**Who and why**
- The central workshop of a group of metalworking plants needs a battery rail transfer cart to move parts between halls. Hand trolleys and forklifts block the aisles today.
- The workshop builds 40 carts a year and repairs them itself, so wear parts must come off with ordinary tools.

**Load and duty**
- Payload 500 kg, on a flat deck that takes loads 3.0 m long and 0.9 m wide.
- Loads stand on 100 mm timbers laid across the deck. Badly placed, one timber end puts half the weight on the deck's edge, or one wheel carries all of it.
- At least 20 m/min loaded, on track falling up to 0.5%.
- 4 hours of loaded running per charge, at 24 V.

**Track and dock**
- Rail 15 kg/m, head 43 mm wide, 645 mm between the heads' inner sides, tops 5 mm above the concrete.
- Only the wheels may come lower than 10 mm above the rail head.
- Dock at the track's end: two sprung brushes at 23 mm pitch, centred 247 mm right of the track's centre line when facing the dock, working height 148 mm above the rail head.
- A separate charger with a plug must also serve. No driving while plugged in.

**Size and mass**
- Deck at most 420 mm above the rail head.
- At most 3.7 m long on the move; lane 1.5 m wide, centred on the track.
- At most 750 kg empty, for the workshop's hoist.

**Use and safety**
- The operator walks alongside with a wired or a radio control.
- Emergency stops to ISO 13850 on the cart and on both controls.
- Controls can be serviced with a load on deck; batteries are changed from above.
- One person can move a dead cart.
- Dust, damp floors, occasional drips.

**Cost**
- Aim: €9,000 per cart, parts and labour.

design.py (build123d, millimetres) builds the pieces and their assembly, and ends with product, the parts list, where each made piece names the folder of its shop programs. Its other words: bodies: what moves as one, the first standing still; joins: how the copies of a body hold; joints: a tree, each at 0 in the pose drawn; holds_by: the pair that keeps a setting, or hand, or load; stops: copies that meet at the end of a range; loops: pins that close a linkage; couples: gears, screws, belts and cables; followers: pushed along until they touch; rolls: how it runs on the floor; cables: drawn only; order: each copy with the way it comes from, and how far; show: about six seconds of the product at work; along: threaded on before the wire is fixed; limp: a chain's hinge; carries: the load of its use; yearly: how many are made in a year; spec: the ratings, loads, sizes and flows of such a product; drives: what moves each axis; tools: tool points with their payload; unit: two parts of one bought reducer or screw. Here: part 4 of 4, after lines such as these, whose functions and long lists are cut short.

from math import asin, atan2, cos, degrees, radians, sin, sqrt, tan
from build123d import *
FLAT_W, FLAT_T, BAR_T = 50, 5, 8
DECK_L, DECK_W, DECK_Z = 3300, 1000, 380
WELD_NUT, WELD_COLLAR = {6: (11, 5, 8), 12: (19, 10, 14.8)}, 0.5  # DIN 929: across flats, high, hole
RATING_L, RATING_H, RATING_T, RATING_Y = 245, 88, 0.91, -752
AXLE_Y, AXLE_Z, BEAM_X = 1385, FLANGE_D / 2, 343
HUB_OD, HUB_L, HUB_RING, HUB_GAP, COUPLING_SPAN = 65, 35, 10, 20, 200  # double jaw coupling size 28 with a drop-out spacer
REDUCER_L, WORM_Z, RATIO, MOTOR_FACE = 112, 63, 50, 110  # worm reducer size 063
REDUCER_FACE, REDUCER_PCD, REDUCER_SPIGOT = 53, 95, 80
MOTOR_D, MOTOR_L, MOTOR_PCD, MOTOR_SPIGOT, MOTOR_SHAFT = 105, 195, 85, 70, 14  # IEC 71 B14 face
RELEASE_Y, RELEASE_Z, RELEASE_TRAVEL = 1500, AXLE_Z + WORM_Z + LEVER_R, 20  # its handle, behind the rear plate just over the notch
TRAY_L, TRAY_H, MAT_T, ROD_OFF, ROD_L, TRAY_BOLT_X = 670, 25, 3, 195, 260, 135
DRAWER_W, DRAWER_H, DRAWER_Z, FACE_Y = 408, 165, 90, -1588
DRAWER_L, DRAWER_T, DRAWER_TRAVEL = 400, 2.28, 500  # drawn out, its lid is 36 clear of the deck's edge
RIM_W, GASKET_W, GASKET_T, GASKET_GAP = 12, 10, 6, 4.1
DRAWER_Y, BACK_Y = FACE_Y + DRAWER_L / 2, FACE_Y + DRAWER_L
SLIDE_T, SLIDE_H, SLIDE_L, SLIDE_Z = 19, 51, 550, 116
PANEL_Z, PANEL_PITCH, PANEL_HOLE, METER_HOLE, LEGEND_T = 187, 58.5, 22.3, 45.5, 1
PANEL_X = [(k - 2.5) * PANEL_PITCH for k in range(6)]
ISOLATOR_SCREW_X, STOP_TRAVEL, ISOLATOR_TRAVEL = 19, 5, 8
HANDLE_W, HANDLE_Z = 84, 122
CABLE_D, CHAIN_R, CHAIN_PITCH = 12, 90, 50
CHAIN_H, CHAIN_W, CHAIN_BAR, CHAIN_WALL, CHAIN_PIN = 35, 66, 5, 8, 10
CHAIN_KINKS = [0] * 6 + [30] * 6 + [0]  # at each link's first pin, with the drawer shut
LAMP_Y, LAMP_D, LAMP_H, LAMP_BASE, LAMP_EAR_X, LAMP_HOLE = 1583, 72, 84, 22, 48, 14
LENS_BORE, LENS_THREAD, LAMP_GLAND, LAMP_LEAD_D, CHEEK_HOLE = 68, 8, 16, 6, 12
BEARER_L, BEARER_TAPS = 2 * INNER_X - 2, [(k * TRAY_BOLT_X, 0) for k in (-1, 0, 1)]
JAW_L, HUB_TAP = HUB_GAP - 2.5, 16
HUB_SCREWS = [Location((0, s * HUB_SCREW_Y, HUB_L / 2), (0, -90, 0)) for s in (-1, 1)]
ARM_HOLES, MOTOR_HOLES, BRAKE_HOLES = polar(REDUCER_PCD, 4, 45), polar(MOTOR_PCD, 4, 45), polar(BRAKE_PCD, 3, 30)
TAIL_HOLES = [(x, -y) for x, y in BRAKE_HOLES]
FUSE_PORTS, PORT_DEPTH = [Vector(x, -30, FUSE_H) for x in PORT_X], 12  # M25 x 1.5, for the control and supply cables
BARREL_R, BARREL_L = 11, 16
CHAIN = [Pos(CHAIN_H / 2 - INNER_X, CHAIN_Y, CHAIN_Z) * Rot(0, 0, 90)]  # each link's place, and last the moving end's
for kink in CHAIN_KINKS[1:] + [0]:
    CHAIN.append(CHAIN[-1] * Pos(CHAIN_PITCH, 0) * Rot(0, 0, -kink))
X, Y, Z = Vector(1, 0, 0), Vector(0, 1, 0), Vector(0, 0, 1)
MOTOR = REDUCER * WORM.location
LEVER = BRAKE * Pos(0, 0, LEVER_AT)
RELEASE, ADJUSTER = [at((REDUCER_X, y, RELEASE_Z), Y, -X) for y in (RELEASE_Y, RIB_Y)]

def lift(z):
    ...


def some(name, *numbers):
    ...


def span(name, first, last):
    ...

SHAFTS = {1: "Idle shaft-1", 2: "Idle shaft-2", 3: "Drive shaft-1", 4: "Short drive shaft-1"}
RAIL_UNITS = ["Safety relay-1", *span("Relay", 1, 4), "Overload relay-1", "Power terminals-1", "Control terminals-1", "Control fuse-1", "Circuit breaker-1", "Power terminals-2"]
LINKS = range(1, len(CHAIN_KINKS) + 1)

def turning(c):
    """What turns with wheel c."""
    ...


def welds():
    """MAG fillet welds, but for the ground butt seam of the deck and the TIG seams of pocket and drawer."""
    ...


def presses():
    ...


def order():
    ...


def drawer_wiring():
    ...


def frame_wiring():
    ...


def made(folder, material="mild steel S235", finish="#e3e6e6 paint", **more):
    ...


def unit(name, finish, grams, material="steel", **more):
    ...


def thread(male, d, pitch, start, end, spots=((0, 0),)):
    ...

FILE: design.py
FRAME_PIECES = ["Front deck", "Rear deck", "Hatch", "Hatch rib", "Pocket web", "Sleeve web", "Beam web", "Cheek", "Inner cheek", "Diaphragm", "Beam flange", "Flange toe", "Lamp seat", "Wheel seat", "Lifting rib", "Axle rib", "Knee rib", "Outrigger", "Rating skirt", "Skirt",
                "End plate", "Cross member", "Hatch bearer", "Hatch ledge", "Deck stiffener", "Torque beam", "Conduit", "Cable sleeve", "Drawer hanger", "Drawer runner", "Chain shelf", "Release bracket"]
BEARING, COUPLING = "spherical roller bearing 22208 W33, 40 x 80 x 23", f"double jaw coupling size 28, 160 N m, with drop-out spacer for a gap of {COUPLING_SPAN} and half-shell hubs, bores 28"
GEARBOX, DC_MOTOR = f"worm gearbox reducer size 063, {RATIO}:1, hollow shaft 28, hexagon socket in the worm's tail, for IEC 71 B14", "permanent-magnet DC motor 24 V 400 W 1500 rpm 2.55 N m, IEC 71 B14, with suppression capacitors"
DISC_BRAKE, SLIDE = "spring-applied brake 24 V 20 W 4 N m with hand release and its monitoring switch", f"locking ball-bearing drawer slide {SLIDE_H} x {SLIDE_T} x {SLIDE_L}, travel {DRAWER_TRAVEL}"
SELECTOR, STOP, ISOLATOR = "selector switch 22 mm, with detents", "emergency stop button 22 mm, latching, twist release", "emergency battery isolator switch 48 V 125 A, latching"
LAMP, CONTACTS = "LED warning lamp 24 V 3 W", "charging contact block 24 V 30 A, two poles"
HAND_CONTROL = "pendant control IP65 with two push buttons, a speed potentiometer and a latching emergency stop"
ENERGY_CHAIN = f"energy chain {CHAIN_H - 2 * CHAIN_BAR} x {CHAIN_W - 2 * CHAIN_WALL}, R {CHAIN_R}, pitch {CHAIN_PITCH}, {len(LINKS)} links, with dividers and clamping end brackets"
PULL_CABLE = f"turn-to-lock pull cable with T-handle, adjuster and nipple, travel {RELEASE_TRAVEL}"
CHAIN_LIMIT = 2 * degrees(asin(CHAIN_PITCH / 2 / CHAIN_R))
BARREL = thread(True, 2 * BARREL_R, 1, 0, -BARREL_L)
MOTOR_TORQUE, EFFICIENCY, MOTOR_RPM = 2.55, 0.68, 1500


def drawer_out(links):
    """The drawer comes out until the chain's bend has rolled on by so many links; the first and the last pin follow by themselves."""
    kinks = CHAIN_KINKS[links:] + [0] * links
    return {"move": {"drawer": 2 * CHAIN_PITCH * links, **{f"chain {k}": kinks[k - 1] - CHAIN_KINKS[k - 1] for k in LINKS[1:-1]}}, "seconds": 0.25, "steady": True}


product = {
    "name": "Battery rail transfer cart, 0.5 t",
    "yearly": 40,
    "pieces": {
        **{name: made(name.lower().replace(" ", "_")) for name in FRAME_PIECES},
        "Tray bearer": made("tray_bearer", threads=thread(False, 8, 1.25, BAR_T, 0, BEARER_TAPS)),
        "Rating plate": made("rating_plate", "aluminium 5052-H32", "aluminium"),
        "Wheel": made("wheel", "alloy steel 42CrMo4", "steel", inside="#661c1e paint"),
        "Idle shaft": made("idle_shaft", "steel C45", "steel"),
        "Drive shaft": made("drive_shaft", "steel C45", "blackened steel"),
        "Short drive shaft": made("short_drive_shaft", "steel C45", "blackened steel"),
        "Wheel spacer": made("wheel_spacer", "steel C45", "steel"),
        "Bearing box": made("bearing_box", "cast iron", "black paint"),
        "Bearing cap": made("bearing_cap", finish="black paint"),
        "Open cap": made("open_cap", finish="black paint"),
        "Box shim": made("box_shim", "galvanised steel DX51D", "zinc steel"),
        "Torque arm": made("torque_arm", finish="black paint"),
        "Battery tray": made("battery_tray"),
        "Battery stop": made("battery_stop"),
        "Battery mat": made("battery_mat", "rubber EPDM", "black rubber"),
        "Battery clamp": made("battery_clamp"),
        "Drawer box": made("drawer_box", "steel DC01", "#c6c8c3 paint"),
        "Drawer side": made("drawer_side", "steel DC01", "#c6c8c3 paint"),
        "Drawer rim": made("drawer_rim", "steel DC01", "#c6c8c3 paint"),
        "Drawer lid": made("drawer_lid", "steel DC01", "#c6c8c3 paint"),
        "Gear plate": made("gear_plate", "galvanised steel DX51D", "zinc steel"),
        "Tow arm": made("tow_arm", finish="#c6c8c3 paint"),
        "Slide shim": made("slide_shim", "galvanised steel DX51D", "zinc steel"),
        "Pocket shell": made("pocket_shell", "steel DC01", "#12408c paint"),
        "Pocket side": made("pocket_side", "steel DC01", "#12408c paint"),

        "Bearing inner ring": unit(BEARING, "steel", 170),
        "Bearing outer ring": unit(BEARING, "steel", 350),
        "Box seal": unit("radial shaft seal DIN 3760 50 x 68 x 8", "black rubber", 20, "rubber NBR"),
        "Cap seal": unit("radial shaft seal DIN 3760 35 x 52 x 7", "black rubber", 13, "rubber NBR"),
        "Circlip": unit("circlip DIN 471 40 x 1.75", "blackened steel", 6, "spring steel", flexible=True),
        "Grease nipple": unit("grease nipple DIN 71412 A M6", "zinc steel", 3, threads=thread(True, 6, 1, 0, -5.5)),
        "Wheel key": unit("parallel key DIN 6885 A 14 x 9 x 70", "steel", 66),
        "Reducer key": unit("parallel key DIN 6885 A 8 x 7 x 90", "steel", 39),
        "Hub key": unit("parallel key DIN 6885 A 8 x 7 x 25", "steel", 10),
        "Coupling hub": unit(COUPLING, "blackened steel", 700, threads=[{"male": False, "d": 8, "pitch": 1.25, "from": list(place.position), "to": list(place.position + X * HUB_TAP)} for place in HUB_SCREWS]),
        "Coupling shell": unit(COUPLING, "blackened steel", 300),
        "Coupling spacer": unit(COUPLING, "black paint", 1100, "aluminium 6061-T6"),
        "Coupling spider": unit(COUPLING, "red plastic", 25, "TPU"),
        "Reducer housing": unit(GEARBOX, "#2a8fd0 paint", 3600, "aluminium A380", threads=thread(False, 8, 1.25, REDUCER_FACE, REDUCER_FACE - 16, ARM_HOLES)),
        "Worm wheel": unit(GEARBOX, "bronze", 1900, "phosphor bronze"),
        "Worm": unit(GEARBOX, "steel", 700),
        "Worm cap": unit(GEARBOX, "black rubber", 7, "rubber NBR"),
        "Motor stator": unit(DC_MOTOR, "black paint", 5200, threads=thread(False, 6, 1, 0, -12, MOTOR_HOLES) + thread(False, 4, 0.7, -MOTOR_L, 10 - MOTOR_L, TAIL_HOLES)),
        "Motor rotor": unit(DC_MOTOR, "copper", 2600),
        "Brake body": unit(DISC_BRAKE, "zinc steel", 930),
        "Brake lever": unit(DISC_BRAKE, "zinc steel", 80),
        "Brake disc": unit(DISC_BRAKE, "dark grey plastic", 90),
        "Release head": unit(PULL_CABLE, "zinc steel", 40, threads=thread(True, 12, 1.75, 0, -16)),
        "Release handle": unit(PULL_CABLE, "#d42a1c plastic", 25),
        "Release nipple": unit(PULL_CABLE, "brass", 2, "brass C360"),
        "Release adjuster": unit(PULL_CABLE, "zinc steel", 10, threads=thread(True, 6, 1, 14, -18)),
        "Torque shim": unit("shim ring DIN 988 10 x 16 x 1", "zinc steel", 1),
        "Torque bush": unit("bonded rubber bush with steel sleeves 10 x 24 x 18", "black rubber", 25),
        "Battery": unit("sealed lead-acid battery 12 V 100 Ah", "dark grey plastic", 30000, "ABS"),
        "Fuse box": unit("distribution box IP65 with main fuse 40 A, charge fuse 20 A, dock sense fuse 1 A, blocking diode and terminals", "light grey plastic", 1100, "PC V0",
                         threads=[{"male": False, "d": 25, "pitch": 1.5, "from": list(spot), "to": list(spot - Z * PORT_DEPTH)} for spot in FUSE_PORTS]),
        "Slide channel": unit(SLIDE, "zinc steel", 1100),
        "Slide bar": unit(SLIDE, "zinc steel", 950),
        "Slide lever": unit(SLIDE, "#1560c0 plastic", 6, "PA6"),
        "Chain link": unit(ENERGY_CHAIN, "black plastic", 40, "PA6-GF30"),
        "Chain fixed end": unit(ENERGY_CHAIN, "black plastic", 55, "PA6-GF30"),
        "Chain moving end": unit(ENERGY_CHAIN, "black plastic", 55, "PA6-GF30"),
        "Handle": unit("angled bow handle 84, M5", "chrome", 40, "stainless steel 304", threads=thread(False, 5, 0.8, 0, 8, [(s * HANDLE_W / 2, 0) for s in (-1, 1)])),
        "Battery meter": unit("battery meter 24 V 0.5 W, round", "black plastic", 60, "PC", threads=thread(True, 45, 1.5, 0, -16)),
        "Meter ring": unit("meter fixing ring M45 x 1.5", "black plastic", 6, "PA6", threads=thread(False, 45, 1.5, 0, 8)),
        "Legend plate": unit("legend plate for 22 mm fittings", "#20203a plastic", 1, "PC"),
        "Buzzer": unit("panel buzzer 22 mm 24 V 0.5 W", "#6a1c22 plastic", 20, "PC", threads=BARREL),
        "Power lamp": unit("LED pilot lamp 22 mm 24 V 0.5 W", "#f01810 plastic", 18, "PC", threads=BARREL),
        "Panel nut": unit("panel nut M22 x 1", "black plastic", 2, "PA6", threads=thread(False, 22, 1, 0, 6)),
        "Selector head": unit(SELECTOR, "black plastic", 15, "PA6", threads=BARREL),
        "Selector knob": unit(SELECTOR, "black plastic", 5, "PA6"),
        "Emergency stop head": unit(STOP, "black plastic", 15, "PA6", threads=BARREL),
        "Emergency stop button": unit(STOP, "#a82424 plastic", 12, "PC"),
        "Contact block": unit("switch contact block 10 A with fixing collar M22 x 1, one make and one break contact", "dark grey plastic", 35, "PA6", threads=thread(False, 22, 1, 0, -20)),
        "Isolator switch": unit(ISOLATOR, "black plastic", 380, "bakelite", threads=thread(False, 4, 0.7, 0, -10, [(s * ISOLATOR_SCREW_X, 0) for s in (-1, 1)])),
        "Isolator plunger": unit(ISOLATOR, "zinc steel", 25, threads=thread(True, 8, 1.25, 22, 10)),
        "Isolator knob": unit("mushroom knob 47, M8", "#d42a1c plastic", 30, "PC", threads=thread(False, 8, 1.25, 10, 22)),
        "Motor controller": unit("reversing DC motor controller 24 V 50 A with speed and enable inputs, contactor driver and brake output", "black paint", 600, "aluminium 6063-T6"),
        "Main contactor": unit("DC contactor 24 V 80 A with coil diode and mirror contact", "black plastic", 400, "bakelite"),
        "Precharge resistor": unit("aluminium-housed wirewound resistor 47 ohm 25 W", "aluminium", 15, "aluminium 6063-T6"),
        "Safety relay": unit("clip-on DIN rail safety relay 24 V 2 W, three force-guided contacts 6 A, with feedback loop", "yellow plastic", 180, "PA6"),
        "Radio receiver": unit("radio remote receiver 24 V 2 W with stop relay", "orange plastic", 250, "PA6"),
        "Top-hat rail": unit("DIN rail EN 60715 35 x 7.5 x 356", "zinc steel", 120),
        "Power terminals": unit("clip-on DIN rail terminal block, 2 x 10 mm2, 57 A, and 4 x 2.5 mm2", "grey plastic", 100, "PA6"),
        "Control terminals": unit("clip-on DIN rail terminal block, double deck, 28 x 2.5 mm2", "grey plastic", 180, "PA6"),
        "Relay": unit("clip-on DIN rail relay 24 V 8 A with coil diode", "blue plastic", 60, "PA6"),
        "Overload relay": unit("clip-on DIN rail thermal overload relay 17 to 25 A, class 10, set to 22 A", "dark grey plastic", 200, "PA6"),
        "Control fuse": unit("clip-on DIN rail fuse holder with fuse 6 A", "white plastic", 60, "PA6"),
        "Circuit breaker": unit("clip-on DIN rail circuit breaker 32 A DC", "white plastic", 120, "PA6"),
        "Cable gland": unit("cable gland M25 x 1.5", "black plastic", 18, "PA6", threads=thread(True, 25, 1.5, 0, -9)),
        "Gland nut": unit("gland lock nut M25 x 1.5", "black plastic", 3, "PA6", threads=thread(False, 25, 1.5, 0, 6)),
        "Antenna": unit("bulkhead antenna 433 MHz", "black plastic", 15, "TPE", threads=thread(True, 8, 0.75, 0, -10)),
        "Antenna nut": {"bought": "ISO4035 M8x0.75"},
        "Warning lamp base": unit(LAMP, "dark grey plastic", 120, "ASA", threads=thread(True, LENS_BORE, 2, LAMP_BASE + LENS_THREAD, LAMP_BASE)),
        "Warning lamp lens": unit(LAMP, "#d01c1c plastic", 45, "PC", threads=thread(False, LENS_BORE, 2, 0, LENS_THREAD + 3)),
        "Contact holder": unit(CONTACTS, "#7d8a92 plastic", 210, "PA6-GF30"),
        "Contact shoe": unit(CONTACTS, "copper", 180, "copper"),
        "Charging socket": unit("battery charging socket 24 V 50 A, keyed, with two pilot contacts", "#d8301c plastic", 120, "PC"),
        "Pendant": unit(HAND_CONTROL, "#505a66 plastic", 240, "PA6"),
        "Pendant stop": unit(HAND_CONTROL, "#d42a1c plastic", 8, "PA6"),
        "Radio handset": unit("radio remote handset with stop button", "#9c2420 plastic", 240, "PA6"),
        "Grommet": unit("rubber grommet 33 x 28", "black rubber", 4, "rubber EPDM"),
        "Lamp grommet": unit("rubber grommet 12 x 6.5", "black rubber", 1, "rubber EPDM"),
        "Conduit bush": unit("ribbed conduit end bush 32", "black rubber", 2, "rubber EPDM"),
        "Cable clip": unit("rubber-lined P-clip for cable 12, M4", "zinc steel", 6),
        "Lamp lead clip": unit("rubber-lined P-clip for cable 6, M4", "zinc steel", 4),
        "Lead clip": unit("rubber-lined P-clip for cable 7, M6", "zinc steel", 5),
        "Lid gasket": unit(f"self-adhesive closed-cell foam sealing strip {GASKET_W} x {GASKET_T}", "black rubber", 14, "foam"),

        "Weld nut": unit("hexagon weld nut DIN 929 M12", "#e3e6e6 paint", 15, "mild steel S235", threads=thread(False, 12, 1.75, -WELD_COLLAR, WELD_NUT[12][1])),
        "Small weld nut": unit("hexagon weld nut DIN 929 M6", "#e3e6e6 paint", 3, "mild steel S235", threads=thread(False, 6, 1, -WELD_COLLAR, WELD_NUT[6][1])),
        # Every screw that has no lock nut carries a polyamide locking patch to DIN 267-28.
        "Hatch screw": {"bought": "ISO10642 M6x16"},
        "Rivet": {"bought": f"RIVET 3x{FLAT_T + RATING_T}"},
        "Cap bolt": {"bought": "ISO4017 M6x20", "finish": "black paint"},
        "Grease plug": {"bought": "ISO4026 M5x4"},
        "Port plug": {"bought": "ISO4026 M6x5"},
        "Box bolt": {"bought": "ISO4017 M12x45"},
        "Long box bolt": {"bought": "ISO4017 M12x55"},
        "Box washer": {"bought": "ISO7089 M12"},
        "Box nut": {"bought": "ISO7040 M12"},
        "Hub screw": {"bought": "ISO4762 M8x25"},
        "Motor bolt": {"bought": "ISO4017 M6x16"},
        "Brake screw": {"bought": "ISO4762 M4x45"},
        "Arm bolt": {"bought": "ISO4017 M8x20"},
        "Torque bolt": {"bought": "ISO4017 M10x50"},
        "Torque washer": {"bought": "ISO7089 M10"},
        "Torque nut": {"bought": "ISO7040 M10"},
        "Release nut": {"bought": "ISO4035 M12"},
        "Adjuster nut": {"bought": "ISO4035 M6"},
        "Tray washer": {"bought": "ISO7089 M8"},
        "Tray bolt": {"bought": "ISO4017 M8x16"},
        "Tie rod": {"bought": f"ROD M8x{ROD_L}"},
        "Rod nut": {"bought": "ISO7040 M8"},
        "Clinch nut": {"bought": "CLINCH M4"},
        "Tray clinch nut": {"bought": "CLINCH M5"},
        "Slide clinch nut": {"bought": "CLINCH M5"},
        "Standoff": {"bought": "STANDOFF M4x10"},
        "Thread-locked screw": {"bought": "ISO7380 M4x8"},
        "Slide screw": {"bought": "ISO7380 M5x8"},
        "Runner screw": {"bought": "ISO7380 M5x10"},
        "Fitting screw": {"bought": "ISO4762 M5x12"},
        "Pocket screw": {"bought": "ISO4762 M6x16"},
    },
    "bodies": {
        "frame": ["Front deck-1"],
        "front right wheel": turning(1),
        "front left wheel": turning(2),
        "rear axle": turning(3) + turning(4) + ["Reducer key-1", "Worm wheel-1", "Coupling spacer-1", *span("Hub screw", 1, 4)] + [f"{name}-{k}" for name in ("Hub key", "Coupling hub", "Coupling shell", "Coupling spider") for k in (1, 2)],
        "motor rotor": ["Motor rotor-1", "Worm-1", "Brake disc-1"],
        "drawer": [f"{name}-1" for name in ("Drawer box", "Drawer rim", "Drawer lid", "Lid gasket", "Gear plate", "Slide lever", "Handle", "Battery meter", "Meter ring", "Buzzer", "Power lamp", "Selector head", "Emergency stop head", "Isolator switch",
                                            "Motor controller", "Main contactor", "Precharge resistor", "Radio receiver", "Top-hat rail", "Antenna", "Antenna nut", "Tow arm", "Chain moving end")]
        + [copy for name, count in (("Drawer side", 2), ("Clinch nut", 14), ("Slide clinch nut", 4), ("Standoff", 4), ("Slide screw", 6), ("Slide bar", 2), ("Legend plate", 4), ("Panel nut", 2), ("Contact block", 2), ("Cable gland", 3), ("Gland nut", 3), ("Thread-locked screw", 22)) for copy in span(name, 1, count)]
        + RAIL_UNITS,
        "selector": ["Selector knob-1"],
        "stop button": ["Emergency stop button-1"],
        "isolator": ["Isolator plunger-1", "Isolator knob-1"],
        "release handle": ["Release handle-1", "Release nipple-1"],
        "brake lever": ["Brake lever-1"],
        **{f"chain link {k}": [f"Chain link-{k}"] for k in LINKS},
    },
    "joins": welds() + presses() + [["Lid gasket-1", "Drawer lid-1", "glue"]]
    + [[grommet, wall, "snap"] for grommet, wall in zip(span("Grommet", 1, 2) + span("Lamp grommet", 1, 2), some("Cross member", 1, 1) + some("Inner cheek", 1, 4))]
    + [[f"Coupling shell-{k}", SHAFTS[k + 2], "clamp"] for k in (1, 2)] + [[name, "Top-hat rail-1", "clamp"] for name in RAIL_UNITS] + [[name, "Pocket shell-1", "rests"] for name in ("Pendant-1", "Radio handset-1")]
    + [[name, "Battery mat-1", "rests"] for name in some("Battery", 1, 2)],
    "joints": [
        {"name": "rear axle", "type": "hinge", "on": "frame", "moves": "rear axle", "at": [0, AXLE_Y, AXLE_Z], "axis": [1, 0, 0]},
        {"name": "front right wheel", "type": "hinge", "on": "frame", "moves": "front right wheel", "at": [BEAM_X, -AXLE_Y, AXLE_Z], "axis": [1, 0, 0]},
        {"name": "front left wheel", "type": "hinge", "on": "frame", "moves": "front left wheel", "at": [-BEAM_X, -AXLE_Y, AXLE_Z], "axis": [1, 0, 0]},
        {"name": "motor rotor", "type": "hinge", "on": "frame", "moves": "motor rotor", "at": list(MOTOR.position), "axis": [0, 1, 0]},
        {"name": "drawer", "type": "slide", "on": "frame", "moves": "drawer", "at": [0, DRAWER_Y, SLIDE_Z], "axis": [0, -1, 0], "range": [0, DRAWER_TRAVEL], "holds_by": ["Slide bar-2", "Slide channel-2"]},
        {"name": "selector", "type": "hinge", "on": "drawer", "moves": "selector", "at": [PANEL_X[3], FACE_Y, PANEL_Z], "axis": [0, -1, 0], "range": [0, 90], "holds_by": ["Selector knob-1", "Selector head-1"]},
        {"name": "stop button", "type": "slide", "on": "drawer", "moves": "stop button", "at": [PANEL_X[4], FACE_Y, PANEL_Z], "axis": [0, 1, 0], "range": [0, STOP_TRAVEL], "holds_by": ["Emergency stop button-1", "Emergency stop head-1"]},
        {"name": "isolator", "type": "slide", "on": "drawer", "moves": "isolator", "at": [PANEL_X[5], FACE_Y, PANEL_Z], "axis": [0, 1, 0], "range": [0, ISOLATOR_TRAVEL], "holds_by": ["Isolator plunger-1", "Isolator switch-1"]},
        {"name": "brake release", "type": "slide", "on": "frame", "moves": "release handle", "at": list(RELEASE.position), "axis": [0, 1, 0], "range": [0, RELEASE_TRAVEL], "holds_by": ["Release handle-1", "Release head-1"]},
        {"name": "brake lever", "type": "hinge", "on": "frame", "moves": "brake lever", "at": list(LEVER.position), "axis": [-1, 0, 0], "range": [-1, 13]},
        *[{"name": f"chain {k}", "type": "hinge", "on": f"chain link {k - 1}" if k > 1 else "frame", "moves": f"chain link {k}", "at": list((place * lift(CHAIN_W / 2)).position), "axis": [0, 0, -1],
           "range": [-kink, CHAIN_LIMIT - kink], "limp": True} for k, place, kink in zip(LINKS, CHAIN, CHAIN_KINKS)],
    ],
    "loops": [{"between": [f"chain link {LINKS[-1]}", "drawer"], "at": list((CHAIN[-1] * lift(CHAIN_W / 2)).position), "axis": [0, 0, 1]}],
    "stops": [{"joint": joint, "at": end, "between": pair} for joint, far, pair in (("drawer", DRAWER_TRAVEL, ["Slide bar-1", "Slide channel-1"]), ("selector", 90, ["Selector knob-1", "Selector head-1"]),
              ("stop button", STOP_TRAVEL, ["Emergency stop button-1", "Emergency stop head-1"]), ("isolator", ISOLATOR_TRAVEL, ["Isolator plunger-1", "Isolator switch-1"]),
              ("brake release", RELEASE_TRAVEL, ["Release handle-1", "Release head-1"])) for end in (0, far)],
    "couples": [{"follows": "motor rotor", "drive": "rear axle", "ratio": RATIO, "between": ["Worm-1", "Worm wheel-1"], "unit": True}],
    "followers": [{"joint": "brake lever", "between": ["Brake lever-1", "Release nipple-1"], "toward": -1}],
    # 30 rpm on the 250 treads is 23.6 m/min. The motor takes 22 A at its rated torque; the controller limits it to 34 A.
    "drives": [{"joint": "rear axle", "by": ["Motor stator-1", "Motor rotor-1"], "rated": round(MOTOR_TORQUE * RATIO * EFFICIENCY), "peak": 135, "speed": MOTOR_RPM * 6 / RATIO, "brake": True}],
    "rolls": {"along": [0, 1, 0], "wheels": [["front right wheel", "Wheel-1"], ["front left wheel", "Wheel-2"], ["rear axle", "Wheel-3"], ["rear axle", "Wheel-4"]], "driven_by": "rear axle"},
    "tools": [{"on": "Rear deck-1", "at": [0, 0, DECK_Z], "payload_kg": 500}],
    "carries": [{"on": ["Front deck-1", "Hatch-1", "Rear deck-1"], "newtons": 4905}],
    # Power rail, 24 V, 34 A at peak: two batteries in series (16 mm2) > main fuse 40 A in the fuse box > supply cable (2 x 6 mm2) > terminals > isolator > breaker 32 A > contactor > controller.
    # 0 V returns from the controller and the control terminals to two bridged poles of the supply terminals; neither pole is tied to the frame.
    # Precharge: 47 ohm across the contactor fill the controller's 4700 uF to 95% in 0.7 s. Only then does the controller's driver earth the coil, which so closes on 1.3 V and 40 A. The resistor's 0.5 A can't turn the motor.
    # Motor, 22 A: controller M1 (through the overload relay) and M2 > terminals > motor cable (2 x 4 + 4 x 0.75 mm2) in the left conduit > terminal box. Stalled at 34 A, the relay trips within two minutes.
    # Brake, 24 V 0.8 A: the controller's brake output > safety relay > terminals > two thin cores of the motor cable > terminal box > brake lead. Without current it closes.
    # Each of the motor cable's six cores has a pole of its own: 1 and 2 release switch, 3 and 4 brake, 5 and 6 motor. The supply terminals have 0 V on 4 and 5, and plus on 6.
    # Control rail, 24 V, 3 A: breaker > fuse 6 A > control terminals > controller's logic, meter, power lamp, buzzer, selector, radio receiver, safety relay and the four relays, each on a lead of two or more cores.
    # Stop circuit, closed contacts in series: fuse 6 A > panel stop > pendant's stop > charging relay > overload relay > brake's release switch (the motor cable's other thin cores) > receiver's stop relay > safety relay > 0 V.
    # The receiver's relay opens on the handset's stop or when the link is lost, whichever control is chosen; so the handset is switched on for pendant work too.
    # Any break drops the safety relay, whose three contacts open the contactor's coil, the brake's lead, and the controller's enable with the feed of both direction relays.
    # It pulls in again only if the contactor's mirror contact shows that this has opened, and the controller starts again only from neutral.
    # Travel: one contact of the selector feeds the pendant's buttons, through the control terminals, and the other the receiver's travel outputs, so that only the chosen control drives.
    # Its buttons pull in the forward or the reverse relay. The pendant's potentiometer sets the controller's speed input in both modes, 0 to 23.6 m/min, as the handset has none.
    # Control cable (18 x 0.5 mm2) > fuse box > pendant (8 cores), the two warning lamps (2 x 0.75 mm2, 3 W each), the socket's pilot lead (2 x 0.75 mm2) and the dock's sense pair.
    # The sense pair is taken off the shoes' side of the diode, through a fuse of 1 A in the fuse box.
    # Charging, 15 A from a charger that stands apart: socket in the pocket (red and black, 6 mm2) or rear contacts (2 x 4 mm2, dead behind the diode) > charge fuse 20 A > batteries.
    # The charger's plug bridges the pilot contacts and so pulls in the charging relay, which opens the stop circuit.
    # The dock stands at the track's end stop, and is backed onto at 3 m/min. Its voltage on the shoes pulls in the dock relay, which cuts reverse only: the cart stops within 15 of the shoes' 90, and can drive off forward.
    # The three cables in the energy chain are chain grade, for bends of 7.5 diameters.
    "cables": frame_wiring() + drawer_wiring(),
    "order": order(),
    "show": [*map(drawer_out, (1, 2, 3, 2, 1, 0)), {"move": {"selector": 90}, "seconds": 0.3}, {"light": True, "seconds": 0.3},
             {"move": {"rear axle": 540}, "seconds": 2.2}, {"move": {"rear axle": 0}, "seconds": 2.2}, {"move": {"stop button": STOP_TRAVEL}, "seconds": 0.3}],
    # Running with its rated load it draws about 200 W, so the batteries last twice the four hours asked of them.
    "spec": {"grams": 600000, "size": [DECK_L, None, DECK_Z], "volts": 24, "watts": 400, "run_hours": 4, "rpm": MOTOR_RPM},
}
